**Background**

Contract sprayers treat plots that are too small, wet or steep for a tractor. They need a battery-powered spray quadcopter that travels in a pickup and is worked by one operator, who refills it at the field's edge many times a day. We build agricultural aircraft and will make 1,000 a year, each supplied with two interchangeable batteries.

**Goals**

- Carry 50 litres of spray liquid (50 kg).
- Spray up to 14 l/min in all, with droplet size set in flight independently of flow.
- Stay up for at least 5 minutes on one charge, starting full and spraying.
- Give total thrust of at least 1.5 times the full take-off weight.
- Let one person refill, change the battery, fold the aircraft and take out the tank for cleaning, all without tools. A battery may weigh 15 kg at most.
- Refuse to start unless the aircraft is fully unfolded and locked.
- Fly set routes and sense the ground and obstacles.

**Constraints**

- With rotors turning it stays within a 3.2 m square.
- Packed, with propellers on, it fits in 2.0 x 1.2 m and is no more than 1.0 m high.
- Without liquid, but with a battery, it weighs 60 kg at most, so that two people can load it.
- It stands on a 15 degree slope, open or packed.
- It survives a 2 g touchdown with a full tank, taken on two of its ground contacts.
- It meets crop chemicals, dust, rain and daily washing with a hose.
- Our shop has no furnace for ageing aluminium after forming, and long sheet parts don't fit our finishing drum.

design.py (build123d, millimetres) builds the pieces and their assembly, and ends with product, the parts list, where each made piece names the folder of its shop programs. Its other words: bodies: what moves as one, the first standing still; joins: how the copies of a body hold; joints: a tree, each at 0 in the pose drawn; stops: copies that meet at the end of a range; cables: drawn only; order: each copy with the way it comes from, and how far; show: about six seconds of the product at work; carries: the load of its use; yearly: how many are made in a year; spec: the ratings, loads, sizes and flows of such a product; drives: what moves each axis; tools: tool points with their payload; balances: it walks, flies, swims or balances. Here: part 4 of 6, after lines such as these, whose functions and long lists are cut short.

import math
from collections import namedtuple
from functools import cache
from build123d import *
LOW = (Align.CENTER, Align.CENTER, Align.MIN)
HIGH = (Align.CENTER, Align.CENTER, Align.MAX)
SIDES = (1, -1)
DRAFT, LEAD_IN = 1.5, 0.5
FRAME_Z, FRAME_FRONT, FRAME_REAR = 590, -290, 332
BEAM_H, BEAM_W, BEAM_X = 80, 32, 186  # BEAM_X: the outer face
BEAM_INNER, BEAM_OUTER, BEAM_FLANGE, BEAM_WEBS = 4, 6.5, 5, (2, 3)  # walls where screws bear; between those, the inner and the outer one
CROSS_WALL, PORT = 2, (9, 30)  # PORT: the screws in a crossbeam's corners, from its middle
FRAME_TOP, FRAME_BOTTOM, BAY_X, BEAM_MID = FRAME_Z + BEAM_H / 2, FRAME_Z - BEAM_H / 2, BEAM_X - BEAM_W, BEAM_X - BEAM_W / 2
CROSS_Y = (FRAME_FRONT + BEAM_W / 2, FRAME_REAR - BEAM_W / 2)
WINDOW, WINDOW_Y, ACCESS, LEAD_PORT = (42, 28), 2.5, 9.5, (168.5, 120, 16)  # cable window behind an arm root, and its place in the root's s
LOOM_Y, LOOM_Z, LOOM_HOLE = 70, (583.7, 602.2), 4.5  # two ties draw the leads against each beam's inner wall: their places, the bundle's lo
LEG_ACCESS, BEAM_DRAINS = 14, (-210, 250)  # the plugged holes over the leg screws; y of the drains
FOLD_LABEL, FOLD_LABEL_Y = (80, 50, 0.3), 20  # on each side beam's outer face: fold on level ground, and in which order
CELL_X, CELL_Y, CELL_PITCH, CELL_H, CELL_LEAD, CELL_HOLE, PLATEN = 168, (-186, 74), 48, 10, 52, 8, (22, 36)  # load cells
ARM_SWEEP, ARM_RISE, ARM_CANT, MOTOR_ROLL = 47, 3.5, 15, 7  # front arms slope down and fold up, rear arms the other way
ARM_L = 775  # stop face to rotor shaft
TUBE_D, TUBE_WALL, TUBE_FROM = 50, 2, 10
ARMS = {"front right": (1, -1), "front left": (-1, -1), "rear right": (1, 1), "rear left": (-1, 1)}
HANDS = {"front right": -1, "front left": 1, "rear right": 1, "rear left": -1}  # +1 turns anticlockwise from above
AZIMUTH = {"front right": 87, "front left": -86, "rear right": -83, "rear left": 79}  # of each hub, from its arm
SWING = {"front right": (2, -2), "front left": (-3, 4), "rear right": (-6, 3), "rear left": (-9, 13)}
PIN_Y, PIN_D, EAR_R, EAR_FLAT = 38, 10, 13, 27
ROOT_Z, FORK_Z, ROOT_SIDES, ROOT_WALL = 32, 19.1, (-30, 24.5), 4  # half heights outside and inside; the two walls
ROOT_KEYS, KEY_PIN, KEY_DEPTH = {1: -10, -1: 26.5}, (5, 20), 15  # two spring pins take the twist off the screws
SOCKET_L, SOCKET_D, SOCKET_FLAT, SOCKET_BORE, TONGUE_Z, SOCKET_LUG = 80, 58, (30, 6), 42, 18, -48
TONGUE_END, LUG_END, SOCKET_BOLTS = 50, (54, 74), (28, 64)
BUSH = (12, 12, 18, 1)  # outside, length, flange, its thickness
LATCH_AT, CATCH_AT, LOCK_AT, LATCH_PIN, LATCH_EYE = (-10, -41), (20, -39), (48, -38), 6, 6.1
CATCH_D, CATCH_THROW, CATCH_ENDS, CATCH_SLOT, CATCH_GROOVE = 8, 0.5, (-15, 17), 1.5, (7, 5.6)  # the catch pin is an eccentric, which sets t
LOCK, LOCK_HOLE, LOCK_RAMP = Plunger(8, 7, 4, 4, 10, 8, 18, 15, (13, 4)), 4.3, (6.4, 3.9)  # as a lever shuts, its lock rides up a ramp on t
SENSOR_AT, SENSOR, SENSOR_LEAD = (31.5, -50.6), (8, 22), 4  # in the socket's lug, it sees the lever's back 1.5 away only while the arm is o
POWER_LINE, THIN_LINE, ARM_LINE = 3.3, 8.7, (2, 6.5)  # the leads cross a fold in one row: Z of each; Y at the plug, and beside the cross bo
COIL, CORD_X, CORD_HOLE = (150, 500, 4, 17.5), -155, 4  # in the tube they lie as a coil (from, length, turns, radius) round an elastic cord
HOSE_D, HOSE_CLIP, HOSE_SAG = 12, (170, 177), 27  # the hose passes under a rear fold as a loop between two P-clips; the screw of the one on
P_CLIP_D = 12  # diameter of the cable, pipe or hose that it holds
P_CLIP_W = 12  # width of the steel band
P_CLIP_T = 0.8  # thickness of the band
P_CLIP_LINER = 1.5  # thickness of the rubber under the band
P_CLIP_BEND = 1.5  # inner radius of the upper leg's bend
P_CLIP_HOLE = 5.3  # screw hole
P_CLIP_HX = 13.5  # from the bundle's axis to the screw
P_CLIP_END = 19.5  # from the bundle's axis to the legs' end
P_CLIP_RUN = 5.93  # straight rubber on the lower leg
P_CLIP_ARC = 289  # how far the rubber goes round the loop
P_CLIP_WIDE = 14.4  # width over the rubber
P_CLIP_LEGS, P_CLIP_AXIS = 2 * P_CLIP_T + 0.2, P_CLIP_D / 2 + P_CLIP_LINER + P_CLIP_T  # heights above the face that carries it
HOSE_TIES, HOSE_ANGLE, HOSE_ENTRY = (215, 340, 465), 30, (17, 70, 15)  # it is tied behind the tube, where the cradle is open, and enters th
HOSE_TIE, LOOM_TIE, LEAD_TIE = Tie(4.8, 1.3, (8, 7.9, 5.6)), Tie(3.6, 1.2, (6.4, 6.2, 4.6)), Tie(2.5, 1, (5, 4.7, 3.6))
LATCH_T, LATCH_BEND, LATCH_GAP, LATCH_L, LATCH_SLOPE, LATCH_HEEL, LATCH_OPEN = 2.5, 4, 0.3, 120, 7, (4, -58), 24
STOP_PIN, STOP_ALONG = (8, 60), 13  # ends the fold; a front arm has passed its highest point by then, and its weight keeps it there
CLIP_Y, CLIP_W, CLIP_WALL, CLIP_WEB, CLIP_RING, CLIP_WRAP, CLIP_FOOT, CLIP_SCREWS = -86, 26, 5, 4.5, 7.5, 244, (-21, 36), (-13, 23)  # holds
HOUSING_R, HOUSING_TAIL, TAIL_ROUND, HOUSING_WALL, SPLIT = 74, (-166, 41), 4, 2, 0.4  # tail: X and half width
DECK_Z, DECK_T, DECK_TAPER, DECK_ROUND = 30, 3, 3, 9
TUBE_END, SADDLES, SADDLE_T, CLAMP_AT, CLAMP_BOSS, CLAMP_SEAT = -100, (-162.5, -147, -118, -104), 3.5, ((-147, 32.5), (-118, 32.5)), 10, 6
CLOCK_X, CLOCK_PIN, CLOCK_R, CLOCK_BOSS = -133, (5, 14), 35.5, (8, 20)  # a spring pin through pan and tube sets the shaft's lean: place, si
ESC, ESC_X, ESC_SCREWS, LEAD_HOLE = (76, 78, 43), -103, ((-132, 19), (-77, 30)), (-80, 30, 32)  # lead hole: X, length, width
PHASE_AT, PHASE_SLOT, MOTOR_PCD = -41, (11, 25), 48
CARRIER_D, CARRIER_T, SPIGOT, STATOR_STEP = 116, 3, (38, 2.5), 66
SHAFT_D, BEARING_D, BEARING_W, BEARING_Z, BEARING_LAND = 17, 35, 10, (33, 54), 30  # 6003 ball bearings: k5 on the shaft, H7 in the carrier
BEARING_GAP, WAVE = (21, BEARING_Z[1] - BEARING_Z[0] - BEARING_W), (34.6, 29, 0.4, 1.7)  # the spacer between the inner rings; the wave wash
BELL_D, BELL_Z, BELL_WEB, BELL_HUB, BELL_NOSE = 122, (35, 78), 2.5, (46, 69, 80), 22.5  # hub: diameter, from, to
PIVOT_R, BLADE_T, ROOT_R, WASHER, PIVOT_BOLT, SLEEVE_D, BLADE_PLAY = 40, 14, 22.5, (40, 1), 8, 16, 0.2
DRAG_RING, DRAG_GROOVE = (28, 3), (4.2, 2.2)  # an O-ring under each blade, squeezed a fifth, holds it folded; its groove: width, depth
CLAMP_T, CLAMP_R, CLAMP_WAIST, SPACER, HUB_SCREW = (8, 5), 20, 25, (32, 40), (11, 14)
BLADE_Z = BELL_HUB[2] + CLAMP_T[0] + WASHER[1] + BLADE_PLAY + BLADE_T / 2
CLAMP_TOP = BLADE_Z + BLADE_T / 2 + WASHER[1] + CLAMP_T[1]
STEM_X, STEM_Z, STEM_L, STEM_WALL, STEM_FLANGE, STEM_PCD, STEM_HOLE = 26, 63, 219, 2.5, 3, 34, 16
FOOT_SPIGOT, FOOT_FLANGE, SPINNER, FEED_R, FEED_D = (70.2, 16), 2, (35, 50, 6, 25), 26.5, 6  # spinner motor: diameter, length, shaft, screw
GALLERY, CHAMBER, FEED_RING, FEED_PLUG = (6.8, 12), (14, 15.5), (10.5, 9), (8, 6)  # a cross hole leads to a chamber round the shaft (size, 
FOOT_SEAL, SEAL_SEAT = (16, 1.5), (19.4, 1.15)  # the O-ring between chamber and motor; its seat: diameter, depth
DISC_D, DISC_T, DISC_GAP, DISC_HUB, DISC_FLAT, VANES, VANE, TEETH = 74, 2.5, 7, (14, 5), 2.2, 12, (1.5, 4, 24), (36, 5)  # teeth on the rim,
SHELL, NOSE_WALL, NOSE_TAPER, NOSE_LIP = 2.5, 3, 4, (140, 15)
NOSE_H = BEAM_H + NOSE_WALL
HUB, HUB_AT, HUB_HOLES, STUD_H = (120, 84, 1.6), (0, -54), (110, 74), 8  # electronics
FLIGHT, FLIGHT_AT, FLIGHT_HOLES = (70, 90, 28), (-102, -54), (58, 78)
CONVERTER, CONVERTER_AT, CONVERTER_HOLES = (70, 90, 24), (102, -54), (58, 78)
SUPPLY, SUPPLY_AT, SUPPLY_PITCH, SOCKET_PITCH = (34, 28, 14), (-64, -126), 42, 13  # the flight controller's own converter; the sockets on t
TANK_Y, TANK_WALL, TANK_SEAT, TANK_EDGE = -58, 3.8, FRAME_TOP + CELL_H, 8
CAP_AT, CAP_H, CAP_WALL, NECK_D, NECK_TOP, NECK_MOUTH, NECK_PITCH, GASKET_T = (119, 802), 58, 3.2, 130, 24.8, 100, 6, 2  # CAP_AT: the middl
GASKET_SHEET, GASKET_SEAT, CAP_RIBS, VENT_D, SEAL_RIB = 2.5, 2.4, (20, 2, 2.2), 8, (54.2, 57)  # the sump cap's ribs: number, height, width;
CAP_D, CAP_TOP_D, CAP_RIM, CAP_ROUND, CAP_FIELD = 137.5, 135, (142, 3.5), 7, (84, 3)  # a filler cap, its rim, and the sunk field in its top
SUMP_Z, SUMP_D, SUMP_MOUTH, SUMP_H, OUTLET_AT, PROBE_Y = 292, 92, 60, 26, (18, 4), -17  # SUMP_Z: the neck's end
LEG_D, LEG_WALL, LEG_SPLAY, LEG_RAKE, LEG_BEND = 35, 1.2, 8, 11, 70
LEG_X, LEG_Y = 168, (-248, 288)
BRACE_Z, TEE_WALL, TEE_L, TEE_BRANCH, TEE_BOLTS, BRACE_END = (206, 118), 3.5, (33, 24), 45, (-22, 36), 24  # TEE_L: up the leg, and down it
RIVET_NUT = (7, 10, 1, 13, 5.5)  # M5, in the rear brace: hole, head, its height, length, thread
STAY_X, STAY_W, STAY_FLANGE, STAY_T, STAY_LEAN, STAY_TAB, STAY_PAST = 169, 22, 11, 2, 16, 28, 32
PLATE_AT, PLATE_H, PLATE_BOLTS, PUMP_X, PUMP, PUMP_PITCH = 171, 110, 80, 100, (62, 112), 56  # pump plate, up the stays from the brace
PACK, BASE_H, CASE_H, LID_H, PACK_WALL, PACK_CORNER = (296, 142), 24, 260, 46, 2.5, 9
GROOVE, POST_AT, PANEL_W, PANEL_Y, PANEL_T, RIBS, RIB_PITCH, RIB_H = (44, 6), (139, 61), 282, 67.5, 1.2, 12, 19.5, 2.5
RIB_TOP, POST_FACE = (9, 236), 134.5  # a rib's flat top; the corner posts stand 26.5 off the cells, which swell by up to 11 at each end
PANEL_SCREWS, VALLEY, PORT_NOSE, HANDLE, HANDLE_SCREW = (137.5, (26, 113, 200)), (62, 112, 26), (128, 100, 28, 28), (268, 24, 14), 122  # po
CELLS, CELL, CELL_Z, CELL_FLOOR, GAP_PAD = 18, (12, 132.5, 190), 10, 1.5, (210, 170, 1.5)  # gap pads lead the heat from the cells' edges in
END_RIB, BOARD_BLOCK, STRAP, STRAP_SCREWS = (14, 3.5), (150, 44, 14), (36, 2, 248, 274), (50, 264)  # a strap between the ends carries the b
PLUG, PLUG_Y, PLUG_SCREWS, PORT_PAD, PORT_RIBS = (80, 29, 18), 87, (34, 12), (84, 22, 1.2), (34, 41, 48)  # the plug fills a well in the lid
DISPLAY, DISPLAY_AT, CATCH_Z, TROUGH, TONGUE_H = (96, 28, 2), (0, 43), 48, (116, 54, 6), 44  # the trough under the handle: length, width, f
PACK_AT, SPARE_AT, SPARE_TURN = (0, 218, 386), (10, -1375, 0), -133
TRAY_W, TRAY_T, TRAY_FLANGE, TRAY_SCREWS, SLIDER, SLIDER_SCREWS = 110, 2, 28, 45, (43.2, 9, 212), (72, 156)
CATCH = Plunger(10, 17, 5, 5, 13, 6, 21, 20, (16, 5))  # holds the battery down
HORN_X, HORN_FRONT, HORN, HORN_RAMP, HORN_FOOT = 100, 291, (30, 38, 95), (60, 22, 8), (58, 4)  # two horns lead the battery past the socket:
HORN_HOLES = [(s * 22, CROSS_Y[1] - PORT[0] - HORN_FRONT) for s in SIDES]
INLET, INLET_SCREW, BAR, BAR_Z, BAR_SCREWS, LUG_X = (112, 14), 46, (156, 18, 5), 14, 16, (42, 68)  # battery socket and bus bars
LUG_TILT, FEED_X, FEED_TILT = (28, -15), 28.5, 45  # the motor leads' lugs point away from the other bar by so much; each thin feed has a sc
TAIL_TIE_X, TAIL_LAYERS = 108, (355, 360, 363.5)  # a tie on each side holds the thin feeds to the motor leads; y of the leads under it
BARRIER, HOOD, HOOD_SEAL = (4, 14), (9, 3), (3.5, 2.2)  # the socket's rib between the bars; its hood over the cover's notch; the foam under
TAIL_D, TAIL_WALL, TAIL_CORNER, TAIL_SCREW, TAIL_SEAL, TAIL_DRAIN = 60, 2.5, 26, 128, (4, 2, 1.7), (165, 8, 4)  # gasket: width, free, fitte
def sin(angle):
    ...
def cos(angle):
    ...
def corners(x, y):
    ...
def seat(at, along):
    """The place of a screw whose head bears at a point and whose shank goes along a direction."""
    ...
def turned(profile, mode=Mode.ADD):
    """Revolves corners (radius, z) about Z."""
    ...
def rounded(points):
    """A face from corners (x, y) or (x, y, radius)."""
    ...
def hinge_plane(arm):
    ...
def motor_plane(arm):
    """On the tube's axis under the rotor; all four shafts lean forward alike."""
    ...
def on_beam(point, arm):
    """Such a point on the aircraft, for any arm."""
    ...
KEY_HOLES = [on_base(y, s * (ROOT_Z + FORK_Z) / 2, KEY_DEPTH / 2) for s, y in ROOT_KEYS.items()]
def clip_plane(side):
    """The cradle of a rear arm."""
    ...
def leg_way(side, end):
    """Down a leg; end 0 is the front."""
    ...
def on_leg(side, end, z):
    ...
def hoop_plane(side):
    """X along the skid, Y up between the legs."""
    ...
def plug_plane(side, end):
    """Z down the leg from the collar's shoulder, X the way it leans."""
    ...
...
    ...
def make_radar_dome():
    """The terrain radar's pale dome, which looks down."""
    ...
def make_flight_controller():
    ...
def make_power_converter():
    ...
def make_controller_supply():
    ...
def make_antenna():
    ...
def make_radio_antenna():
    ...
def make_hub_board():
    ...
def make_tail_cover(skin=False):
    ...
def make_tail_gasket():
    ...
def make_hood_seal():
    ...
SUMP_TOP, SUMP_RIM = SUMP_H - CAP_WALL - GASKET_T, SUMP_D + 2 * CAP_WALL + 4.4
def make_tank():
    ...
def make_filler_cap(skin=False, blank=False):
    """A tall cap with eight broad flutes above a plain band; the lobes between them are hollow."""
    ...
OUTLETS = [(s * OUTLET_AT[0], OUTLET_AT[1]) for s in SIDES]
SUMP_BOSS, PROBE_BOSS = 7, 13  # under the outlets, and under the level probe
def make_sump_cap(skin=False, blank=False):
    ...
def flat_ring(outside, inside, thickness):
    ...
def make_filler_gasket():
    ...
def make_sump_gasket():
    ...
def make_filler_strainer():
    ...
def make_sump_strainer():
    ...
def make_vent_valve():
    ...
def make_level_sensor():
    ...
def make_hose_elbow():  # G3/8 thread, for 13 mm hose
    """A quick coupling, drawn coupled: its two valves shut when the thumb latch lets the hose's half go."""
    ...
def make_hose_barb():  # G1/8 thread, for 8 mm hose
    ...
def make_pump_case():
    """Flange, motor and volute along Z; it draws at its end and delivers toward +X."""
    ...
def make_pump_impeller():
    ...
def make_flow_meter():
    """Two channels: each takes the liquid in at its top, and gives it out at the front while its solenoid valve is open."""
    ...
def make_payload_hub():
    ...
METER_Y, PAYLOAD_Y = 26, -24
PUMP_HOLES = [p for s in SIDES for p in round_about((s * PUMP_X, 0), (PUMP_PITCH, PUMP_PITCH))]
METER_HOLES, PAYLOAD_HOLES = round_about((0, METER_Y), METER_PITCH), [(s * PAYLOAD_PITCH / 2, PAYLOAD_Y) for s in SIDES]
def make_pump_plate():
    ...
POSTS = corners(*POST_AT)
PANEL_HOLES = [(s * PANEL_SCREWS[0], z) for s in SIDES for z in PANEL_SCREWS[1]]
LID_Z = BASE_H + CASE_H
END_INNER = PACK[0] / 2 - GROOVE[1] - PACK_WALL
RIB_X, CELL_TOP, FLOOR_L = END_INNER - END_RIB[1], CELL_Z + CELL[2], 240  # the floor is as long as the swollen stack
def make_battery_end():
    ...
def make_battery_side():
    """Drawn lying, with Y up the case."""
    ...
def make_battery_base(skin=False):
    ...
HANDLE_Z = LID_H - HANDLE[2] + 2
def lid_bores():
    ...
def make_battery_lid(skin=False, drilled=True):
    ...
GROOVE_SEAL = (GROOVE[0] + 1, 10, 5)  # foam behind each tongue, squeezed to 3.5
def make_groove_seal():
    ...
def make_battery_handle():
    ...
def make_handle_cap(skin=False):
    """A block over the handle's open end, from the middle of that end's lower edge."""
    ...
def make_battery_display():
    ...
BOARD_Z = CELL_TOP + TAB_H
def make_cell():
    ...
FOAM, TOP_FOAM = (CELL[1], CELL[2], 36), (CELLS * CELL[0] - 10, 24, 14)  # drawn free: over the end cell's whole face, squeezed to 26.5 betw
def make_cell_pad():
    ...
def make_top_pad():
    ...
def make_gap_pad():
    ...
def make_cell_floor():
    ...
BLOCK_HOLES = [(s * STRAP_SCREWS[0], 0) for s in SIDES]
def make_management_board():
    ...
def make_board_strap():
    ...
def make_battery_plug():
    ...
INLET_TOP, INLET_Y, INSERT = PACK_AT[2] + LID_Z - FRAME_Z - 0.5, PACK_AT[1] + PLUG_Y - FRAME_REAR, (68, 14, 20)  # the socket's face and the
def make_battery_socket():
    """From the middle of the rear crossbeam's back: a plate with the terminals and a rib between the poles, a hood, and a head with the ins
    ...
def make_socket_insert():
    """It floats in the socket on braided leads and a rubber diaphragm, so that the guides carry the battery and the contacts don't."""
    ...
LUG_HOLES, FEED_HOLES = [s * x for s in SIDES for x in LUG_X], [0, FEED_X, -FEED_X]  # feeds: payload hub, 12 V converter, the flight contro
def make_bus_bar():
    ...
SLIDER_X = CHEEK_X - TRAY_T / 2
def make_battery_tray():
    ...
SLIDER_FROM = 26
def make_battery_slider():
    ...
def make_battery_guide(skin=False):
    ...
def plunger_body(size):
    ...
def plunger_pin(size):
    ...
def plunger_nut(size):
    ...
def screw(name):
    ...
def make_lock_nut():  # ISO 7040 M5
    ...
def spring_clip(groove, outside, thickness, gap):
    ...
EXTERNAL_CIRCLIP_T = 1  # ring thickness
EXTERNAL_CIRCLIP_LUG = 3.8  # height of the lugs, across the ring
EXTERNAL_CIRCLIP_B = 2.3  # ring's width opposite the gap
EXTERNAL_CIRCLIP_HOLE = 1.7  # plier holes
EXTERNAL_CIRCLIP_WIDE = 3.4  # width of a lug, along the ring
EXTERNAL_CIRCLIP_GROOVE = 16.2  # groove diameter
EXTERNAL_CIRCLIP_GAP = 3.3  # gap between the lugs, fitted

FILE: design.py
def make_external_circlip_ring():
    inner = EXTERNAL_CIRCLIP_GROOVE / 2  # it sits on the groove's floor
    across = EXTERNAL_CIRCLIP_GAP / 2 + EXTERNAL_CIRCLIP_WIDE / 2  # from the middle to a plier hole
    with BuildPart() as ring:
        with BuildSketch() as flat:
            with Locations((0, 0.2 * EXTERNAL_CIRCLIP_B)):
                Circle(inner + 0.8 * EXTERNAL_CIRCLIP_B)  # off centre: the ring thins towards its lugs
            with Locations((-across, -0.6 * inner), (across, -0.6 * inner)):
                Rectangle(EXTERNAL_CIRCLIP_WIDE, inner + EXTERNAL_CIRCLIP_LUG, align=(Align.CENTER, Align.MAX))
            Circle(inner + EXTERNAL_CIRCLIP_LUG, mode=Mode.INTERSECT)
            Circle(inner, mode=Mode.SUBTRACT)
            Rectangle(EXTERNAL_CIRCLIP_GAP, inner + 2 * EXTERNAL_CIRCLIP_LUG, align=(Align.CENTER, Align.MAX), mode=Mode.SUBTRACT)
            fillet(flat.vertices(), 0.15 * EXTERNAL_CIRCLIP_B)
            down = math.sqrt((inner + EXTERNAL_CIRCLIP_LUG - EXTERNAL_CIRCLIP_HOLE) ** 2 - across**2)
            with Locations((-across, -down), (across, -down)):
                Circle(EXTERNAL_CIRCLIP_HOLE / 2, mode=Mode.SUBTRACT)  # for the pliers
        extrude(amount=EXTERNAL_CIRCLIP_T)
    return ring.part


def make_hinge_bush():
    with BuildPart() as bush:
        d, length, flange, t = BUSH
        turned([(PIN_D / 2, t), (flange / 2, t), (flange / 2, 0), (d / 2, 0), (d / 2, t - length + 0.8), (d / 2 - 0.45, t - length), (PIN_D / 2, t - length)])
    return bush.part


def spring_pin(d, length):
    with BuildPart() as part:
        Cylinder(d / 2, length, align=HIGH)
        chamfer(part.edges().filter_by(GeomType.CIRCLE), 0.5)
        Cylinder(0.3 * d, length, align=HIGH, mode=Mode.SUBTRACT)
        Box(0.12 * d, d, length, align=(Align.CENTER, Align.MAX, Align.MAX), mode=Mode.SUBTRACT)
    return part.part


SET_SCREW_L = 12


def set_screw(d, length):  # ISO 4026
    with BuildPart() as part:
        turned([(0, 0), (d / 2, 0), (d / 2, 0.6 - length), (d / 2 - 0.6, -length), (0, -length)])
        with BuildSketch():
            RegularPolygon(d / 4, 6, major_radius=False)
        extrude(amount=-min(3, 0.4 * length), mode=Mode.SUBTRACT)
    return part.part


def make_stay_nut():
    hole, head, high, length, thread = RIVET_NUT
    with BuildPart() as nut:
        turned([(2.8, high), (head / 2, high), (head / 2, 0), (hole / 2, 0), (hole / 2, high - length), (2.5, high - length), (2.5, high - length + thread), (2.8, high - length + thread)])
    return nut.part


def o_ring(inside, cord):
    with BuildPart() as ring:
        Torus((inside + cord) / 2 + 0.1, cord / 2)
    return ring.part


def make_fold_sensor():
    with BuildPart() as sensor:
        Cylinder(SENSOR[0] / 2, SENSOR[1], align=HIGH)
    return sensor.part


def make_fold_label():
    with BuildPart() as label:
        Box(*FOLD_LABEL, align=LOW)
    return label.part


def make_beam_plug():
    r = LEG_ACCESS / 2
    with BuildPart() as plug:
        turned([(0, 1.5), (r + 1.5, 1.5), (r + 2, 0), (r, 0), (r, -BEAM_FLANGE), (r + 0.5, -BEAM_FLANGE), (r - 0.5, -BEAM_FLANGE - 2), (r - 2, -BEAM_FLANGE - 2), (r - 2, 0), (0, 0)])
    return plug.part


def grommet(length, width, wall, depth):
    """A rubber lining for a hole or slot, with a flange on the side it is pushed in from and a bead behind."""
    with BuildPart() as part:
        for grow, z, height in ((0, 0, -depth), (1.5, 0, 1.5), (0.5, -depth, -1)):
            with BuildSketch(Plane.XY.offset(z)):
                SlotOverall(length + 2 * grow, width + 2 * grow, rotation=90)
                SlotOverall(length - 2 * wall, width - 2 * wall, rotation=90, mode=Mode.SUBTRACT)
            extrude(amount=height)
    return part.part


Lug = namedtuple("Lug", "hole palm t barrel reach")  # a ring terminal; reach: from its hole to the barrel's end
CABLE_LUG, PAYLOAD_LUG, SUPPLY_LUG = Lug(5.3, 9.5, 1.7, 6.8, 18), Lug(4.3, 8, 1.6, 4.2, 14), Lug(4.3, 8, 1.6, 3.4, 12)  # for 10, 2.5 and 1.5 mm2


def ring_lug(size):
    with BuildPart() as lug:
        with BuildSketch():
            Circle(size.palm / 2)
            Rectangle(0.6 * size.reach, size.barrel, align=(Align.MIN, Align.CENTER))
            Circle(size.hole / 2, mode=Mode.SUBTRACT)
        extrude(amount=size.t)
        with Locations(Plane((size.reach / 2, 0, size.barrel / 2 + 0.1), z_dir=(1, 0, 0))):
            Cylinder(size.barrel / 2, size.reach / 2, align=LOW)
    return lug.part


def make_p_clip_band():
    r, b = P_CLIP_D / 2 + P_CLIP_LINER + P_CLIP_T / 2, P_CLIP_BEND + P_CLIP_T / 2  # to the middle of the band: the loop, the upper leg's bend
    zl, zu = r + P_CLIP_T / 2, 1.5 * P_CLIP_T + 0.2
    fall = math.asin((zl - zu - b) / (r + b))
    xb = (r + b) * math.cos(fall)
    deg = math.degrees(fall)
    with BuildPart() as band:
        with BuildLine(Plane.XZ) as path:
            Line((P_CLIP_END, P_CLIP_T / 2), (0, P_CLIP_T / 2))
            CenterArc((0, zl), r, -90, -270 - deg)
            CenterArc((xb, zu + b), b, 180 - deg, 90 + deg)
            Line((xb, zu), (P_CLIP_END, zu))
        with BuildSketch(Plane(origin=(P_CLIP_END, 0, P_CLIP_T / 2), x_dir=(0, 1, 0), z_dir=(-1, 0, 0))):
            Rectangle(P_CLIP_W, P_CLIP_T)
        sweep(path=path.line)
        with Locations((P_CLIP_HX, 0)):
            Cylinder(P_CLIP_HOLE / 2, 10, mode=Mode.SUBTRACT)
        fillet(band.edges().filter_by(Axis.Z).group_by(Axis.X)[-1], 0.4 * P_CLIP_W)  # the legs' rounded ends
    return band.part


def make_p_clip_liner():
    r = P_CLIP_D / 2 + P_CLIP_LINER  # the band's inside
    zl = r + P_CLIP_T
    with BuildPart() as liner:
        with BuildSketch(Plane.YZ) as channel:  # a channel that grips the band's edges
            with Locations((0, (P_CLIP_T + P_CLIP_LINER - 0.8) / 2)):
                Rectangle(P_CLIP_WIDE, P_CLIP_T + P_CLIP_LINER + 0.8)
            with Locations((0, P_CLIP_T / 2)):
                Rectangle(P_CLIP_W + 0.1, P_CLIP_T + 0.1, mode=Mode.SUBTRACT)
            with Locations((0, -0.5)):
                Rectangle(P_CLIP_W - 4, 1.2, mode=Mode.SUBTRACT)
        extrude(amount=P_CLIP_RUN)
        revolve(channel.sketch, axis=Axis((0, 0, zl), (0, 1, 0)), revolution_arc=P_CLIP_ARC)
        split(bisect_by=Plane.XY)  # the screw presses the lips flat on the face below
    return liner.part


def cable_tie(size, bundle, head):
    """Drawn tight round an outline; its head stands on a point of that, facing away."""
    (x, y), angle = head
    with BuildPart() as tie:
        with BuildSketch():
            add(bundle)
            offset(amount=size.t)
            add(bundle, mode=Mode.SUBTRACT)
        extrude(amount=size.width / 2, both=True)
        with Locations(Pos(x, y) * Rot(0, 0, angle) * Pos(size.t / 2, 0)):
            Box(size.head[2] - size.t / 2, size.head[1], size.head[0], align=(Align.MIN, Align.CENTER, Align.CENTER))
    return tie.part


def make_hose_tie():
    """Round the arm's tube and the hose, which lies on its +X side."""
    r, reach = TUBE_D / 2, (TUBE_D + HOSE_D) / 2
    lean = math.degrees(math.asin((r - HOSE_D / 2) / reach))
    touch = lambda x, radius, s: (x + radius * sin(lean), s * radius * cos(lean))
    with BuildSketch() as bundle:
        with BuildLine():
            a = ThreePointArc(touch(0, r, 1), (-r, 0), touch(0, r, -1))
            b = ThreePointArc(touch(reach, HOSE_D / 2, -1), (reach + HOSE_D / 2, 0), touch(reach, HOSE_D / 2, 1))
            Line(a @ 1, b @ 0)
            Line(b @ 1, a @ 0)
        make_face()
    return cable_tie(HOSE_TIE, bundle.face(), ((reach + HOSE_D / 2, 0), 0))


def make_loom_tie():
    """From the beam's inner face and its middle height: through two holes, and round the leads."""
    low, high = [z - FRAME_Z for z in LOOM_Z]
    return cable_tie(LOOM_TIE, rounded([(0, low, 0.2), (9, low, 3), (18, 4.5, 2), (10, high, 2), (0, high, 0.2)]), ((0, (low + high) / 2), 180))


def make_tail_tie():
    """Round four motor leads side by side, and the thin ones behind them."""
    back = TAIL_LAYERS[2] - TAIL_LAYERS[0] + 1.6
    half = [(-3, 12.4, 3), (3.5, 12.4, 3), (back, 6, 2)]
    return cable_tie(LOOM_TIE, rounded(half + [(y, -z, r) for y, z, r in half[::-1]]), ((back, 0), 0))


def make_lead_tie():
    """It gathers the leads in the tube, and the cord that draws them back."""
    y, z = ARM_LINE[1], THIN_LINE + 2
    return cable_tie(LEAD_TIE, rounded([(y + 3, -z, 2), (y + 3, z, 2), (y - 2.5, z, 2), (y - 6.2, 0, 6), (y - 2.5, -z, 2)]), ((y + 3, 0), 0))


# ---------------------------------------------------------------- where each copy lies

FLIP = Rot(180, 0, 0)
UP, DOWN, AFT = Vector(0, 0, 1), Vector(0, 0, -1), Vector(0, 1, 0)
RIGHT = Vector(1, 0, 0)
HINGES, MOTORS = [hinge_plane(a) for a in ARMS], [motor_plane(a) for a in ARMS]
ROTORS = [m.location * Rot(0, 0, AZIMUTH[a]) for a, m in zip(ARMS, MOTORS)]
PIVOTS = {(a, k): r * Rot(0, 0, 180 * k) * Pos(PIVOT_R, 0, BLADE_Z) for a, r in zip(ARMS, ROTORS) for k in (0, 1)}
STEMS = [m.location * FLIP * STEM_SEAT.location for m in MOTORS]
LEGS = [(side, end) for side in SIDES for end in (0, 1)]
PACKS = [Pos(*PACK_AT), Pos(*SPARE_AT) * Rot(0, 0, SPARE_TURN)]
NOSE, TAIL = Pos(0, FRAME_FRONT, FRAME_TOP), Plane((0, FRAME_REAR, FRAME_Z), (1, 0, 0), AFT).location
INLET_AT, SUMP = Pos(0, FRAME_REAR, FRAME_Z), Pos(0, TANK_Y, SUMP_Z + SUMP_TOP) * Rot(0, 180, 0)
BARS = [Plane((0, FRAME_REAR + INLET[1], FRAME_Z + s * BAR_Z), (1, 0, 0), AFT).location for s in SIDES]  # plus above, minus below
PUMPS = [PLATE.location * Pos(s * PUMP_X, 0, 0) * Rot(0, 0, 90) for s in SIDES]
METER_AT, PAYLOAD_AT = PLATE.location * Pos(0, METER_Y, 0) * Rot(0, 0, 180), PLATE.location * Pos(0, PAYLOAD_Y, -STAY_T) * FLIP
ELBOWS = [SUMP * Pos(x, y, SUMP_H + SUMP_BOSS) * Rot(0, 0, 90 - math.copysign(15, x)) for x, y in OUTLETS[::-1]]
CATCH_SEAT = Plane((SLIDER_X - SLIDER[1] + CATCH.thread, PACK_AT[1], PACK_AT[2] + CATCH_Z), z_dir=RIGHT).location
LOCKS = [h.location * Pos(*LOCK_AT) * Rot(90 - 90 * sx, 0, 0) * Pos(0, 0, LATCH_Z) for h, (sx, _) in zip(HINGES, ARMS.values())]
ON_HINGES, PACK_HALVES = [h.location for h in HINGES], [p * Rot(0, 0, turn) for p in PACKS for turn in (0, 180)]
END_BLOCKS = [Pos(s * BEAM_MID, CROSS_Y[e], FRAME_Z) * Rot(0, 0, 90 - 90 * s) for s, e in LEGS]
HORNS = [Pos(s * HORN_X, HORN_FRONT, FRAME_TOP) for s in SIDES]


def spot(place, *at):
    return (place * Pos(*at)).position if at else place.position


def way(place, *along):
    return spot(place, *(along or (0, 0, 1))) - place.position


def upright(hinge, at, z):
    """On a pin's axis, z above the hinge's middle plane, pointing up whichever hand the hinge has."""
    return hinge.location * Pos(*at) * Rot(0 if hinge.z_dir.Z > 0 else 180, 0, 0) * Pos(0, 0, z)


def holes(places, points, z, flip=False):
    """Screws at points of each place: their heads bear at z, from above or from below."""
    return [place * Pos(x, y, z) * Rot(180 * flip, 0, 0) for place in places for x, y in points]


def through(place, half):
    """A cross bolt and its nut, on either side of a place."""
    return place * Pos(0, 0, half), place * Pos(0, 0, -half) * FLIP


def lug_place(k, x, tilt):
    """On bar k, pointing to its own side of the aircraft and tilted away from the other bar."""
    return BARS[k] * Pos(x, 0, BAR[2]) * Rot(0, 0, -tilt * SIDES[k] if x >= 0 else 180 + tilt * SIDES[k])


top_of = lambda hinge: math.copysign(1, hinge.z_dir.Z)
CLIP_SEATS = [Plane((s * HOSE_CLIP[0], HOSE_CLIP[1], FRAME_BOTTOM), (cos(ARM_SWEEP), s * sin(ARM_SWEEP), 0), DOWN).location for s in SIDES]
CLIP_SEATS += [Plane(spot(upright(h, (SOCKET_BOLTS[1], 0), -SOCKET_FLAT[0])), h.x_dir * -top_of(h), h.z_dir * -top_of(h)).location for h in HINGES[2:]]  # under the outer cross bolt's nut
HOSE_CLIPS = [place * Pos(0, P_CLIP_HX, 0) * Rot(0, 0, -90) for place in CLIP_SEATS]
ON_MOTORS, TEES = [m.location for m in MOTORS], [tee_plane(s, e).location for s, e in LEGS]
SOCKET_PAIRS = [through(upright(h, (x, 0), 0), SOCKET_FLAT[0]) for h in HINGES for x in SOCKET_BOLTS]
PLUG_PAIRS = [through(Plane(plug_bolt(s, e), z_dir=hoop_plane(s).z_dir.cross(leg_way(s, e)) * (1 - 2 * e) * s).location, LEG_D / 2) for s, e in LEGS]
TEE_PAIRS = [through(Plane(tee_plane(s, e).from_local_coords((*at, 0)), z_dir=tee_plane(s, e).z_dir * s * (1 - 2 * e)).location, TEE_FLAT) for at in TEE_HOLES for s, e in LEGS]
ON_TRAY = SLIDER[1] + TRAY_T - CATCH.thread  # the tray's outer face, from the catch's hexagon
PLATE_PAIRS = [through(PLATE.location * Pos(x, y, 0), STAY_T) for x, y in corners(STAY_X, PLATE_BOLTS / 2)]
UNDER_HANDLES = holes(PACKS, [(s * HANDLE_SCREW, 0) for s in SIDES], LID_Z + HANDLE_Z - PACK_WALL, True)
AT = {
    "Side beam right": [beam_plane(1).location], "Side beam left": [beam_plane(-1).location],
    "Front crossbeam": [Pos(0, CROSS_Y[0], FRAME_Z)], "Rear crossbeam": [Pos(0, CROSS_Y[1], FRAME_Z)],
    "Frame screw": [seat(p, (-s, 0, 0)) for s in SIDES for p in cross_screws(s)],
    "Tank guide": [guide_plane(s, e).location for s, e in LEGS],
    "Guide screw": [seat(p - RIGHT * s * GUIDE_SEAT, (s, 0, 0)) for s in SIDES for p in guide_screws(s)],
    "Load cell": [Pos(s * CELL_X, y, FRAME_TOP) for s in SIDES for y in CELL_Y],
    "Cell screw": [seat(p + UP * CELL_H / 2, DOWN) for s in SIDES for p in cell_screws(s)],
    "Cell grommet": [Pos(s * CELL_X, y + CELL_LEAD, FRAME_TOP) for s in SIDES for y in CELL_Y], "Port grommet": [Pos(s * LEAD_PORT[0], LEAD_PORT[1], FRAME_BOTTOM) * FLIP for s in SIDES],
    "End block": END_BLOCKS, "Block liner": END_BLOCKS, "Window grommet": [window_plane(a).location for s in SIDES for a in ARMS if ARMS[a][0] == s],
    "Loom tie": [Plane((s * BAY_X, y, FRAME_Z), RIGHT * s, AFT * -s).location for s in SIDES for y in (-LOOM_Y, LOOM_Y)],
    "Fold label": [Plane((s * BEAM_X, FOLD_LABEL_Y, FRAME_Z), AFT * s, RIGHT * s).location for s in SIDES],
    "Beam plug": [Pos(s * LEG_X, LEG_Y[e], FRAME_TOP) for s, e in LEGS], "Arm clip": [clip_plane(s).location for s in SIDES],
    "Clip screw": [seat(p + RIGHT * s * CLIP_WALL, (-s, 0, 0)) for s in SIDES for p in clip_screws(s)],
    "Arm root right": ON_HINGES[0::2], "Arm root left": ON_HINGES[1::2],
    "Root screw": [seat(p, (ARMS[a][0], 0, 0)) for a in ARMS for p in root_screws(a)],
    "Root pin": [seat(on_beam(p, a) + RIGHT * ARMS[a][0] * (KEY_DEPTH - KEY_PIN[1]), (ARMS[a][0], 0, 0)) for a in ARMS for p in KEY_HOLES],
    "Root connector": ON_HINGES, "Arm plug": ON_HINGES, "Connector screw": [h * seat(CONNECTOR_HOLE.at, CONNECTOR_HOLE.along) for h in ON_HINGES],
    "Hose clip": HOSE_CLIPS, "Hose clip liner": HOSE_CLIPS, "Hose screw": holes(CLIP_SEATS[:2], [(0, 0)], P_CLIP_LEGS),
    "Hose tie": [h.location * Plane.YZ.offset(x).location * Rot(0, 0, 180 + HOSE_ANGLE * top_of(h)) for h in HINGES[2:] for x in HOSE_TIES],
    "Lead tie": [h * Plane.YZ.offset(COIL[0] - 5).location for h in ON_HINGES],
    "Fold sensor": [h * seat((*SENSOR_AT, 0), (0, 1, 0)) for h in ON_HINGES],
    "Arm socket": ON_HINGES, "Arm tube": ON_HINGES, "Clock pin": [upright(h, (ARM_L + CLOCK_X, 0), -CLOCK_R) * FLIP for h in HINGES],
    "Socket bolt": [p[0] for p in SOCKET_PAIRS], "Socket nut": [p[1] * Pos(0, 0, P_CLIP_LEGS * (i in (5, 7))) for i, p in enumerate(SOCKET_PAIRS)],  # two lie on the hose clips
    "Hinge bush": [h.location * Pos(0, PIN_Y, 0) * Rot(turn, 0, 0) * Pos(0, 0, TONGUE_Z) for h in HINGES for turn in (0, 180)],
    "Hinge pin": [upright(h, (0, PIN_Y), ROOT_Z) for h in HINGES],
    "Hinge clip": [upright(h, (0, PIN_Y), ROOT_Z - HINGE_PIN[1] - 1.02) for h in HINGES],
    "Latch lever": [h.location * LEVER.location for h in HINGES],
    "Latch pin": [upright(h, LATCH_AT, LATCH_Z) for h in HINGES],
    "Latch clip": [upright(h, LATCH_AT, LATCH_Z - LEVER_PIN[1] - 0.72) * Rot(0, 0, 90 if h.z_dir.Z > 0 else -90) for h in HINGES],
    "Catch pin": [h.location * Pos(*CATCH_AXIS) for h in HINGES], "Stop pin": [upright(h, fold_stop(), STOP_PIN[1] / 2) for h in HINGES],
    "Catch screw": [h.location * seat((CATCH_AXIS[0] - CATCH_GROOVE[0] / 2 - SET_SCREW_L, CATCH_AXIS[1], 0), (1, 0, 0)) for h in HINGES],
    "Lock body": LOCKS, "Lock plunger": LOCKS, "Lock nut": [p * Pos(0, 0, -LATCH_T) * FLIP for p in LOCKS],
    "Motor mount": ON_MOTORS, "Motor pan": [m * FLIP for m in ON_MOTORS], "Clamp screw": holes(ON_MOTORS, CLAMP_HOLES, -CLAMP_SEAT, True),
    "Motor controller": [m * Pos(ESC_X, 0, DECK_Z) for m in ON_MOTORS], "Controller screw": holes(ON_MOTORS, ESC_HOLES, DECK_Z - DECK_T, True),
    "Stator carrier": ON_MOTORS, "Motor screw": holes(ON_MOTORS, MOTOR_HOLES, DECK_Z - DECK_T, True), "Stator": ON_MOTORS,
    "Phase grommet": holes(ON_MOTORS, [(PHASE_AT, 0)], DECK_Z - DECK_T, True),
    "Bearing outer ring": [m * Pos(0, 0, z) for m in ON_MOTORS for z in BEARING_Z], "Bearing inner ring": [m * Pos(0, 0, z) for m in ON_MOTORS for z in BEARING_Z],
    "Bearing spacer": [r * Pos(0, 0, BEARING_Z[0] + BEARING_W) for r in ROTORS], "Wave washer": [m * Pos(0, 0, BEARING_Z[1] - WAVE[3]) for m in ON_MOTORS],
    "Rotor bell": ROTORS, "Magnet ring": ROTORS, "Rotor shaft": ROTORS, "Shaft circlip": [r * Pos(0, 0, BEARING_Z[0] - 1) for r in ROTORS],
    "Lower blade clamp": [r * Pos(0, 0, BELL_HUB[2]) for r in ROTORS], "Clamp spacer": [r * Pos(0, 0, BELL_HUB[2] + CLAMP_T[0]) for r in ROTORS],
    "Upper blade clamp": [r * Pos(0, 0, CLAMP_TOP - CLAMP_T[1]) for r in ROTORS], "Hub screw": holes(ROTORS, HUB_HOLES_XY, CLAMP_TOP),
    "Blade ccw": [p * Rot(0, 0, SWING[a][k]) for (a, k), p in PIVOTS.items() if HANDS[a] > 0], "Blade cw": [p * Rot(0, 0, SWING[a][k]) for (a, k), p in PIVOTS.items() if HANDS[a] < 0],
    "Blade tang": [p * Rot(0, 0, SWING[a][k]) for (a, k), p in PIVOTS.items()], "Drag ring": [p * Pos(0, 0, (DRAG_GROOVE[1] - BLADE_PLAY - BLADE_T) / 2) for p in PIVOTS.values()],
    "Blade sleeve": [p * Pos(0, 0, BELL_HUB[2] + CLAMP_T[0] - BLADE_Z) for p in PIVOTS.values()], "Blade bolt": [p * Pos(0, 0, CLAMP_TOP - BLADE_Z) for p in PIVOTS.values()],
    "Blade washer": [p * Pos(0, 0, z) for p in PIVOTS.values() for z in (-BLADE_T / 2 - BLADE_PLAY - WASHER[1], BLADE_T / 2)],
    "Position lamp": STEMS[:2], "Atomiser stem": STEMS[2:], "Stem screw": holes(STEMS, STEM_HOLES, STEM_FLANGE), "Atomiser foot": STEMS[2:],
    "Stem grommet": holes(STEMS[2:], [(0, 0)], STEM_FLANGE), "Foot screw": [p * seat(bore.at, bore.along) for p in STEMS[2:] for bore in stem_bores()],
    "Hose barb": holes(STEMS[2:], [(FEED_R, 0)], SPINNER_Z, True), "Foot seal": holes(STEMS[2:], [(0, 0)], SPINNER_Z + SEAL_SEAT[1] / 2),

    "Feed plug": [p * seat((FOOT_SPIGOT[0] / 2 - LEAD_IN, 0, SPINNER_Z + GALLERY[1]), (-1, 0, 0)) for p in STEMS[2:]],
    "Spinner motor": [p * Pos(0, 0, SPINNER_Z) for p in STEMS[2:]], "Spinner shaft": [p * Pos(0, 0, SPINNER_Z) for p in STEMS[2:]],
    "Spinner screw": holes(STEMS[2:], SPINNER_HOLES, FOOT_Z),
    "Atomiser disc": [p * Pos(0, 0, DISC_Z + DISC_T) * FLIP for p in STEMS[2:]], "Disc nut": [p * Pos(0, 0, DISC_Z + DISC_T) for p in STEMS[2:]],
    "Leg hoop": [hoop_plane(s).location for s in SIDES],
    "Leg plug A": [plug_plane(1, 0).location, plug_plane(-1, 1).location], "Leg plug B": [plug_plane(-1, 0).location, plug_plane(1, 1).location],
    "Leg screw": [seat((s * LEG_X, LEG_Y[e], FRAME_BOTTOM + BEAM_FLANGE), DOWN) for s, e in LEGS],
    "Plug bolt": [p[0] for p in PLUG_PAIRS], "Plug nut": [p[1] for p in PLUG_PAIRS],
    "Tee half A": TEES, "Tee half B": TEES, "Tee bolt": [p[0] for p in TEE_PAIRS], "Tee nut": [p[1] for p in TEE_PAIRS],
    "Front brace": [Pos(0, *tuple(on_leg(1, 0, BRACE_Z[0]))[1:])], "Rear brace": [Pos(0, *tuple(on_leg(1, 1, BRACE_Z[1]))[1:])],
    "Foot pad": [pad_plane(s, e).location for s, e in LEGS],
    "Stay": [stay_plane(s).location for s in SIDES], "Stay screw": [seat((s * STAY_X, STAY_SCREW_Y, FRAME_BOTTOM - STAY_T), UP) for s in SIDES],
    "Stay bolt": [stay_plane(s).offset(STAY_T).location for s in SIDES], "Stay nut": [stay_plane(s).offset(-RIVET_NUT[2]).location for s in SIDES],
    "Pump plate": [PLATE.location * Pos(0, 0, -STAY_T)], "Plate bolt": [p[0] for p in PLATE_PAIRS], "Plate nut": [p[1] for p in PLATE_PAIRS],
    "Pump": PUMPS, "Pump impeller": PUMPS, "Flow meter": [METER_AT], "Payload hub": [PAYLOAD_AT],
    "Pump screw": holes([PLATE.location], PUMP_HOLES + METER_HOLES, -STAY_T, True) + holes([PLATE.location], PAYLOAD_HOLES, 0),
    "Tank": [Pos(0, TANK_Y, 0)], "Filler cap": [cap_plane(s).location for s in SIDES],
    "Filler gasket": [cap_plane(s).offset(NECK_TOP + GASKET_T - GASKET_SHEET).location for s in SIDES], "Filler strainer": [cap_plane(s).offset(NECK_TOP).location for s in SIDES],
    "Vent valve": [cap_plane(s).offset(CAP_H - CAP_FIELD[1]).location for s in SIDES],
    "Sump cap": [SUMP], "Sump gasket": [Pos(0, TANK_Y, SUMP_Z - GASKET_T)], "Sump strainer": [Pos(0, TANK_Y, SUMP_Z) * FLIP],
    "Hose elbow": ELBOWS, "Level sensor": [SUMP * Pos(0, PROBE_Y, SUMP_H + PROBE_BOSS)],
    "Nose housing": [NOSE], "Nose screw": holes([NOSE], NOSE_HOLES, -NOSE_H, True), "Canopy": [NOSE], "Canopy screw": holes([NOSE], CANOPY_HOLES, SHELL),
    "Tower screw": holes([NOSE], TOWERS, -NOSE_WALL, True), "Radar module": [NOSE], "Radar dome": [NOSE], "Radar screw": holes([NOSE], RADAR_HOLES, NOSE_FLOOR),
    "Antenna": holes([NOSE], MASTS, NOSE_FLOOR), "Radio antenna": holes([NOSE], WHIPS, -NOSE_H, True),
    "Antenna screw": holes([NOSE], MASTS, -NOSE_H, True) + holes([NOSE], WHIPS, NOSE_FLOOR),
    "Hub board": [NOSE * Pos(*HUB_AT, NOSE_FLOOR + STUD_H)], "Flight controller": [NOSE * Pos(*FLIGHT_AT, NOSE_FLOOR + STUD_H)], "Power converter": [NOSE * Pos(*CONVERTER_AT, NOSE_FLOOR + STUD_H)],
    "Controller supply": [NOSE * Pos(*SUPPLY_AT, NOSE_FLOOR + STUD_H)], "Board screw": holes([NOSE], STUDS[:4], NOSE_FLOOR + STUD_H + HUB[2]) + holes([NOSE], STUDS[4:], NOSE_FLOOR + STUD_H + 2),
    "Battery tray": [PACKS[0]], "Tray screw": [seat(p + UP * TRAY_T, DOWN) for s in SIDES for p in tray_screws(s)],
    "Battery guide": HORNS, "Horn screw": holes(HORNS, HORN_HOLES, HORN_FOOT[1]),
    "Battery slider": [PACKS[0] * Pos(s * SLIDER_X, 0, SLIDER_FROM) * Rot(0, 0, -90 * s) for s in SIDES],
    "Slider screw": [PACKS[0] * seat((s * (SLIDER_X + TRAY_T), 0, z), (-s, 0, 0)) for s in SIDES for z in SLIDER_SCREWS],
    "Catch body": [CATCH_SEAT], "Catch plunger": [CATCH_SEAT], "Catch nut": [CATCH_SEAT * Pos(0, 0, ON_TRAY), CATCH_SEAT * Pos(0, 0, ON_TRAY - TRAY_T) * FLIP],
    "Battery socket": [INLET_AT], "Socket insert": [INLET_AT * Pos(0, INLET_Y, INLET_TOP)], "Socket screw": holes([TAIL], corners(INLET_SCREW, PORT[1]), INLET[1] - 8),
    "Hood seal": [INLET_AT * Pos(0, 0, BEAM_H / 2 + HOOD_SEAL[1] - HOOD_SEAL[0])],
    "Bus bar": BARS, "Bar screw": holes(BARS, [(s * BAR_SCREWS, 0) for s in SIDES], BAR[2]),
    "Cable lug": [lug_place(k, x, tilt) for k in (0, 1) for x, tilt in zip(LUG_HOLES, 2 * LUG_TILT)], "Lug screw": holes(BARS, [(x, 0) for x in LUG_HOLES], BAR[2] + CABLE_LUG.t),
    "Payload lug": [lug_place(k, FEED_HOLES[0], FEED_TILT) for k in (0, 1)], "Supply lug": [lug_place(k, x, FEED_TILT) for x in FEED_HOLES[1:] for k in (0, 1)],
    "Tail tie": [Plane((s * TAIL_TIE_X, TAIL_LAYERS[0], FRAME_Z), AFT, RIGHT).location for s in SIDES], "Feed screw": holes(BARS, [(x, 0) for x in FEED_HOLES], BAR[2] + SUPPLY_LUG.t),
    "Tail gasket": [TAIL * Pos(0, 0, TAIL_SEAL[2] - TAIL_SEAL[1])], "Tail cover": [TAIL * Pos(0, 0, TAIL_SEAL[2])], "Tail screw": holes([TAIL], corners(TAIL_SCREW, PORT[1]), TAIL_SEAL[2] + TAIL_WALL),
    "Battery base": [p * Pos(0, 0, BASE_H) * FLIP for p in PACKS], "Battery lid": [p * Pos(0, 0, LID_Z) for p in PACKS],
    "Battery end": [p * Pos(0, 0, BASE_H) for p in PACK_HALVES], "Battery side": [p * Plane((0, PANEL_Y, BASE_H + CASE_H / 2), -RIGHT, AFT).location for p in PACK_HALVES],
    "Side screw": [p * seat((x, PANEL_Y + PANEL_T, BASE_H + z), (0, -1, 0)) for p in PACK_HALVES for x, z in PANEL_HOLES],
    "Groove seal": [p * Plane((END_INNER + PACK_WALL, 0, LID_Z - GROOVE_SEAL[1] / 2), AFT, RIGHT).location for p in PACK_HALVES],
    "Base screw": holes(PACKS, POSTS, BASE_H - 4, True), "Lid screw": holes(PACKS, POSTS, LID_Z + 4),
    "Battery handle": [p * Pos(0, 0, LID_Z + HANDLE_Z) for p in PACKS], "Handle washer": UNDER_HANDLES, "Handle screw": [p * Pos(0, 0, 1.6) for p in UNDER_HANDLES],
    "Handle cap": [p * Pos(HANDLE[0] / 2, 0, LID_Z + HANDLE_Z) for p in PACK_HALVES], "Battery display": [p * Pos(*DISPLAY_AT, LID_Z + VALLEY[2]) for p in PACKS],
    "Battery plug": [p * Pos(0, PLUG_Y, LID_Z) for p in PACKS], "Plug screw": [p * Pos(0, 0, LID_Z) * seat(bore.at, bore.along) for p in PACKS for bore in lid_bores()],
    "Cell": holes(PACKS, [((k - (CELLS - 1) / 2) * CELL[0], 0) for k in range(CELLS)], CELL_Z),
    "Cell pad": [p * Plane((POST_FACE - FOAM[2], 0, CELL_TOP - FOAM[1] / 2), AFT, RIGHT).location for p in PACK_HALVES],
    "Gap pad": [p * Plane((0, CELL[1] / 2, CELL_TOP - GAP_PAD[1] / 2), RIGHT, AFT).location for p in PACK_HALVES],
    "Cell floor": [p * Pos(0, 0, CELL_Z - CELL_FLOOR) for p in PACKS], "Top pad": [p * Pos(0, 0, CELL_TOP) for p in PACKS],
    "Management board": [p * Pos(0, 0, BOARD_Z) for p in PACKS], "Board strap": PACKS,
    "Strap screw": [p * place for p in PACK_HALVES for place in (Pos(*BLOCK_HOLES[0], BOARD_Z + BOARD_BLOCK[2] + STRAP[1]), seat((RIB_X - STRAP[1], 0, STRAP_SCREWS[1]), RIGHT))],
}
SCREWS = {  # each machine screw that has no lock nut is set with medium thread locker
    "Frame screw": "ISO4762 M5x45", "Guide screw": "ISO7380 M3x6", "Cell screw": "ISO7380 M4x10", "Clip screw": "ISO7380 M4x12", "Root screw": "ISO4762 M5x18", "Socket bolt": "ISO4762 M5x70",
    "Clamp screw": "ISO4762 M5x18", "Controller screw": "ISO4762 M4x10", "Motor screw": "ISO4762 M5x12", "Hub screw": "ISO7380 M5x40", "Blade bolt": "ISO7380 M8x30", "Stem screw": "ISO7380 M4x10",
    "Foot screw": "ISO7380 M3x8", "Spinner screw": "ISO7380 M3x25", "Leg screw": "ISO4762 M8x20", "Plug bolt": "ISO7380 M5x45", "Tee bolt": "ISO7380 M5x55", "Stay screw": "ISO7380 M5x8",
    "Stay bolt": "ISO7380 M5x16", "Plate bolt": "ISO7380 M5x12", "Pump screw": "ISO7380 M4x8", "Nose screw": "ISO7380 M5x16", "Canopy screw": "ISO7380 M4x10", "Tower screw": "TAPPING 4.2x16",
    "Radar screw": "ISO4762 M4x10", "Antenna screw": "ISO7380 M4x10", "Board screw": "TAPPING 2.9x9.5", "Tray screw": "ISO7380 M5x8", "Slider screw": "TAPPING 3.5x9.5", "Socket screw": "ISO4762 M5x16",
    "Bar screw": "ISO4762 M5x12", "Lug screw": "ISO7380 M5x8", "Tail screw": "ISO4762 M4x12", "Side screw": "ISO7380 M3x6", "Base screw": "ISO4762 M4x12", "Lid screw": "ISO4762 M4x12",
    "Handle screw": "ISO7380 M6x12", "Plug screw": "ISO7380 M4x10", "Strap screw": "ISO7380 M4x8", "Connector screw": "ISO7380 M4x10", "Horn screw": "ISO7380 M5x16", "Feed screw": "ISO7380 M4x8",
    "Hose screw": "ISO7380 M5x8",
}
NUTS = ["Socket nut", "Disc nut", "Plug nut", "Tee nut", "Plate nut"]  # lock nuts; the cross bolts through tubes work in shear, and are only drawn snug

if __name__ == "__main__":
    copies = lambda name, piece=None: [place * (screw(SCREWS[name]) if piece is None else piece) for place in AT[name]]
    nut = make_lock_nut()
    assembly = Compound(children=[
        *copies("Side beam right", make_side_beam_right()),  # Side beam right
        *copies("Side beam left", make_side_beam_left()),  # Side beam left
        *copies("Front crossbeam", make_front_crossbeam()),  # Front crossbeam
        *copies("Rear crossbeam", make_rear_crossbeam()),  # Rear crossbeam
        *copies("Frame screw"),  # Frame screw
        *copies("Tank guide", make_tank_guide()),  # Tank guide
        *copies("Guide screw"),  # Guide screw
        *copies("Load cell", make_load_cell()),  # Load cell
        *copies("Cell screw"),  # Cell screw
        *copies("Cell grommet", grommet(CELL_HOLE, CELL_HOLE, 2.2, BEAM_FLANGE)),  # Cell grommet
        *copies("Port grommet", grommet(LEAD_PORT[2], LEAD_PORT[2], 1.5, BEAM_FLANGE)),  # Port grommet
        *copies("Window grommet", grommet(*WINDOW, 1.5, BEAM_OUTER)),  # Window grommet
        *copies("End block", make_end_block()),  # End block
        *copies("Block liner", make_block_liner()),  # Block liner
        *copies("Loom tie", make_loom_tie()),  # Loom tie
        *copies("Beam plug", make_beam_plug()),  # Beam plug
        *copies("Fold label", make_fold_label()),  # Fold label
        *copies("Arm clip", make_arm_clip()),  # Arm clip
        *copies("Clip screw"),  # Clip screw
        *copies("Arm root right", make_arm_root_right()),  # Arm root right
        *copies("Arm root left", make_arm_root_left()),  # Arm root left
        *copies("Root screw"),  # Root screw
        *copies("Root pin", spring_pin(*KEY_PIN)),  # Root pin
        *copies("Root connector", make_root_connector()),  # Root connector
        *copies("Arm plug", make_arm_plug()),  # Arm plug
        *copies("Connector screw"),  # Connector screw
        *copies("Lead tie", make_lead_tie()),  # Lead tie
        *copies("Hose clip", make_p_clip_band()),  # Hose clip
        *copies("Hose clip liner", make_p_clip_liner()),  # Hose clip liner
        *copies("Hose screw"),  # Hose screw
        *copies("Hose tie", make_hose_tie()),  # Hose tie
        *copies("Fold sensor", make_fold_sensor()),  # Fold sensor
        *copies("Arm socket", make_arm_socket()),  # Arm socket
        *copies("Arm tube", make_arm_tube()),  # Arm tube
        *copies("Socket bolt"),  # Socket bolt
        *copies("Socket nut", nut),  # Socket nut
        *copies("Hinge bush", make_hinge_bush()),  # Hinge bush
        *copies("Hinge pin", make_hinge_pin()),  # Hinge pin
        *copies("Hinge clip", spring_clip(8, 16, 1, 6.5)),  # Hinge clip
        *copies("Latch lever", make_latch_lever()),  # Latch lever
        *copies("Latch pin", make_latch_pin()),  # Latch pin
        *copies("Latch clip", spring_clip(5, 11, 0.7, 4.1)),  # Latch clip
        *copies("Catch pin", make_catch_pin()),  # Catch pin
        *copies("Stop pin", spring_pin(*STOP_PIN)),  # Stop pin
        *copies("Catch screw", set_screw(5, SET_SCREW_L)),  # Catch screw
        *copies("Lock body", plunger_body(LOCK)),  # Lock body
        *copies("Lock nut", plunger_nut(LOCK)),  # Lock nut
        *copies("Lock plunger", plunger_pin(LOCK)),  # Lock plunger
        *copies("Motor mount", make_motor_mount()),  # Motor mount
        *copies("Motor pan", make_motor_pan()),  # Motor pan
        *copies("Clamp screw"),  # Clamp screw
        *copies("Clock pin", spring_pin(*CLOCK_PIN)),  # Clock pin
        *copies("Motor controller", make_motor_controller()),  # Motor controller
        *copies("Controller screw"),  # Controller screw
        *copies("Stator carrier", make_stator_carrier()),  # Stator carrier
        *copies("Motor screw"),  # Motor screw
        *copies("Stator", make_stator()),  # Stator
        *copies("Phase grommet", grommet(*PHASE_SLOT[::-1], 2, DECK_T + CARRIER_T)),  # Phase grommet
        *copies("Bearing outer ring", flat_ring(BEARING_D, 23.2, BEARING_W)),  # Bearing outer ring
        *copies("Bearing inner ring", flat_ring(22.8, SHAFT_D, BEARING_W)),  # Bearing inner ring
        *copies("Bearing spacer", make_bearing_spacer()),  # Bearing spacer
        *copies("Wave washer", make_wave_washer()),  # Wave washer
        *copies("Rotor bell", make_rotor_bell()),  # Rotor bell
        *copies("Magnet ring", make_magnet_ring()),  # Magnet ring
        *copies("Rotor shaft", make_rotor_shaft()),  # Rotor shaft
        *copies("Shaft circlip", make_external_circlip_ring()),  # Shaft circlip
        *copies("Lower blade clamp", make_lower_blade_clamp()),  # Lower blade clamp
        *copies("Clamp spacer", make_clamp_spacer()),  # Clamp spacer
        *copies("Upper blade clamp", make_upper_blade_clamp()),  # Upper blade clamp
        *copies("Hub screw"),  # Hub screw
        *copies("Blade tang", make_blade_tang()),  # Blade tang
        *copies("Blade ccw", make_blade_ccw()),  # Blade ccw
        *copies("Blade cw", make_blade_cw()),  # Blade cw
        *copies("Drag ring", o_ring(*DRAG_RING)),  # Drag ring
        *copies("Blade sleeve", make_blade_sleeve()),  # Blade sleeve
        *copies("Blade bolt"),  # Blade bolt
        *copies("Blade washer", flat_ring(WASHER[0], SLEEVE_D + BLADE_PLAY, WASHER[1])),  # Blade washer
        *copies("Position lamp", make_position_lamp()),  # Position lamp
        *copies("Atomiser stem", make_atomiser_stem()),  # Atomiser stem
        *copies("Stem screw"),  # Stem screw
        *copies("Stem grommet", grommet(STEM_HOLE, STEM_HOLE, 1.5, STEM_FLANGE + HOUSING_WALL)),  # Stem grommet
        *copies("Atomiser foot", make_atomiser_foot()),  # Atomiser foot
        *copies("Foot screw"),  # Foot screw
        *copies("Hose barb", make_hose_barb()),  # Hose barb
        *copies("Foot seal", o_ring(*FOOT_SEAL)),  # Foot seal
        *copies("Feed plug", set_screw(*FEED_PLUG)),  # Feed plug
        *copies("Spinner motor", make_spinner_case()),  # Spinner motor
        *copies("Spinner shaft", make_spinner_shaft()),  # Spinner shaft
        *copies("Spinner screw"),  # Spinner screw
        *copies("Atomiser disc", make_atomiser_disc()),  # Atomiser disc
        *copies("Disc nut", nut),  # Disc nut
        *copies("Leg hoop", make_leg_hoop()),  # Leg hoop
        *copies("Leg plug A", make_leg_plug_a()),  # Leg plug A
        *copies("Leg plug B", make_leg_plug_b()),  # Leg plug B
        *copies("Leg screw"),  # Leg screw
        *copies("Plug bolt"),  # Plug bolt
        *copies("Plug nut", nut),  # Plug nut
        *copies("Tee half A", make_tee_half_a()),  # Tee half A
        *copies("Tee half B", make_tee_half_b()),  # Tee half B
        *copies("Tee bolt"),  # Tee bolt
        *copies("Tee nut", nut),  # Tee nut
        *copies("Front brace", make_front_brace()),  # Front brace
        *copies("Rear brace", make_rear_brace()),  # Rear brace
        *copies("Foot pad", make_foot_pad()),  # Foot pad
        *copies("Stay", make_stay()),  # Stay
        *copies("Stay screw"),  # Stay screw
        *copies("Stay bolt"),  # Stay bolt
        *copies("Stay nut", make_stay_nut()),  # Stay nut
        *copies("Pump plate", make_pump_plate()),  # Pump plate
        *copies("Plate bolt"),  # Plate bolt
        *copies("Plate nut", nut),  # Plate nut
        *copies("Pump", make_pump_case()),  # Pump
        *copies("Pump impeller", make_pump_impeller()),  # Pump impeller
        *copies("Flow meter", make_flow_meter()),  # Flow meter
        *copies("Payload hub", make_payload_hub()),  # Payload hub
        *copies("Pump screw"),  # Pump screw
        *copies("Tank", make_tank()),  # Tank
        *copies("Filler cap", make_filler_cap()),  # Filler cap
        *copies("Filler gasket", make_filler_gasket()),  # Filler gasket
        *copies("Filler strainer", make_filler_strainer()),  # Filler strainer
        *copies("Vent valve", make_vent_valve()),  # Vent valve
        *copies("Sump cap", make_sump_cap()),  # Sump cap
        *copies("Sump gasket", make_sump_gasket()),  # Sump gasket
        *copies("Sump strainer", make_sump_strainer()),  # Sump strainer
        *copies("Hose elbow", make_hose_elbow()),  # Hose elbow
        *copies("Level sensor", make_level_sensor()),  # Level sensor
        *copies("Nose housing", make_nose_housing()),  # Nose housing
        *copies("Nose screw"),  # Nose screw
        *copies("Canopy", make_canopy()),  # Canopy
        *copies("Canopy screw"),  # Canopy screw
        *copies("Tower screw"),  # Tower screw
        *copies("Radar module", make_radar_module()),  # Radar module
        *copies("Radar dome", make_radar_dome()),  # Radar dome
        *copies("Radar screw"),  # Radar screw
        *copies("Antenna", make_antenna()),  # Antenna
        *copies("Radio antenna", make_radio_antenna()),  # Radio antenna
        *copies("Antenna screw"),  # Antenna screw
        *copies("Hub board", make_hub_board()),  # Hub board
        *copies("Flight controller", make_flight_controller()),  # Flight controller
        *copies("Power converter", make_power_converter()),  # Power converter
        *copies("Controller supply", make_controller_supply()),  # Controller supply
        *copies("Board screw"),  # Board screw
        *copies("Battery tray", make_battery_tray()),  # Battery tray
        *copies("Tray screw"),  # Tray screw
        *copies("Battery slider", make_battery_slider()),  # Battery slider
        *copies("Slider screw"),  # Slider screw
        *copies("Battery guide", make_battery_guide()),  # Battery guide
        *copies("Horn screw"),  # Horn screw
        *copies("Catch body", plunger_body(CATCH)),  # Catch body
        *copies("Catch plunger", plunger_pin(CATCH)),  # Catch plunger
        *copies("Catch nut", plunger_nut(CATCH)),  # Catch nut
        *copies("Battery socket", make_battery_socket()),  # Battery socket
        *copies("Socket insert", make_socket_insert()),  # Socket insert
        *copies("Hood seal", make_hood_seal()),  # Hood seal
        *copies("Socket screw"),  # Socket screw
        *copies("Bus bar", make_bus_bar()),  # Bus bar
        *copies("Bar screw"),  # Bar screw
        *copies("Cable lug", ring_lug(CABLE_LUG)),  # Cable lug
        *copies("Payload lug", ring_lug(PAYLOAD_LUG)),  # Payload lug
        *copies("Supply lug", ring_lug(SUPPLY_LUG)),  # Supply lug
        *copies("Feed screw"),  # Feed screw
        *copies("Tail tie", make_tail_tie()),  # Tail tie
        *copies("Lug screw"),  # Lug screw
        *copies("Tail gasket", make_tail_gasket()),  # Tail gasket
        *copies("Tail cover", make_tail_cover()),  # Tail cover
        *copies("Tail screw"),  # Tail screw
        *copies("Battery base", make_battery_base()),  # Battery base
        *copies("Battery lid", make_battery_lid()),  # Battery lid
        *copies("Battery end", make_battery_end()),  # Battery end
        *copies("Battery side", make_battery_side()),  # Battery side
        *copies("Side screw"),  # Side screw
        *copies("Groove seal", make_groove_seal()),  # Groove seal
        *copies("Base screw"),  # Base screw
        *copies("Lid screw"),  # Lid screw
        *copies("Battery handle", make_battery_handle()),  # Battery handle
        *copies("Handle washer", flat_ring(12, 6.4, 1.6)),  # Handle washer
        *copies("Handle screw"),  # Handle screw
        *copies("Handle cap", make_handle_cap()),  # Handle cap
        *copies("Battery display", make_battery_display()),  # Battery display
        *copies("Battery plug", make_battery_plug()),  # Battery plug
        *copies("Plug screw"),  # Plug screw
        *copies("Cell", make_cell()),  # Cell
        *copies("Cell pad", make_cell_pad()),  # Cell pad
        *copies("Gap pad", make_gap_pad()),  # Gap pad
        *copies("Top pad", make_top_pad()),  # Top pad
        *copies("Cell floor", make_cell_floor()),  # Cell floor
        *copies("Management board", make_management_board()),  # Management board
        *copies("Board strap", make_board_strap()),  # Board strap
        *copies("Strap screw"),  # Strap screw
    ])

# ---------------------------------------------------------------- the product


def each(name, share=0, of=1):
    """The copies of a piece; or one of several equal shares of them, such as one arm's."""
    n = len(AT[name]) // of
    return [f"{name}-{k + 1}" for k in range(share * n, (share + 1) * n)]


def one(name, k=0):
    return f"{name}-{k + 1}"


def xyz(v):
    return [round(c, 5) for c in v]
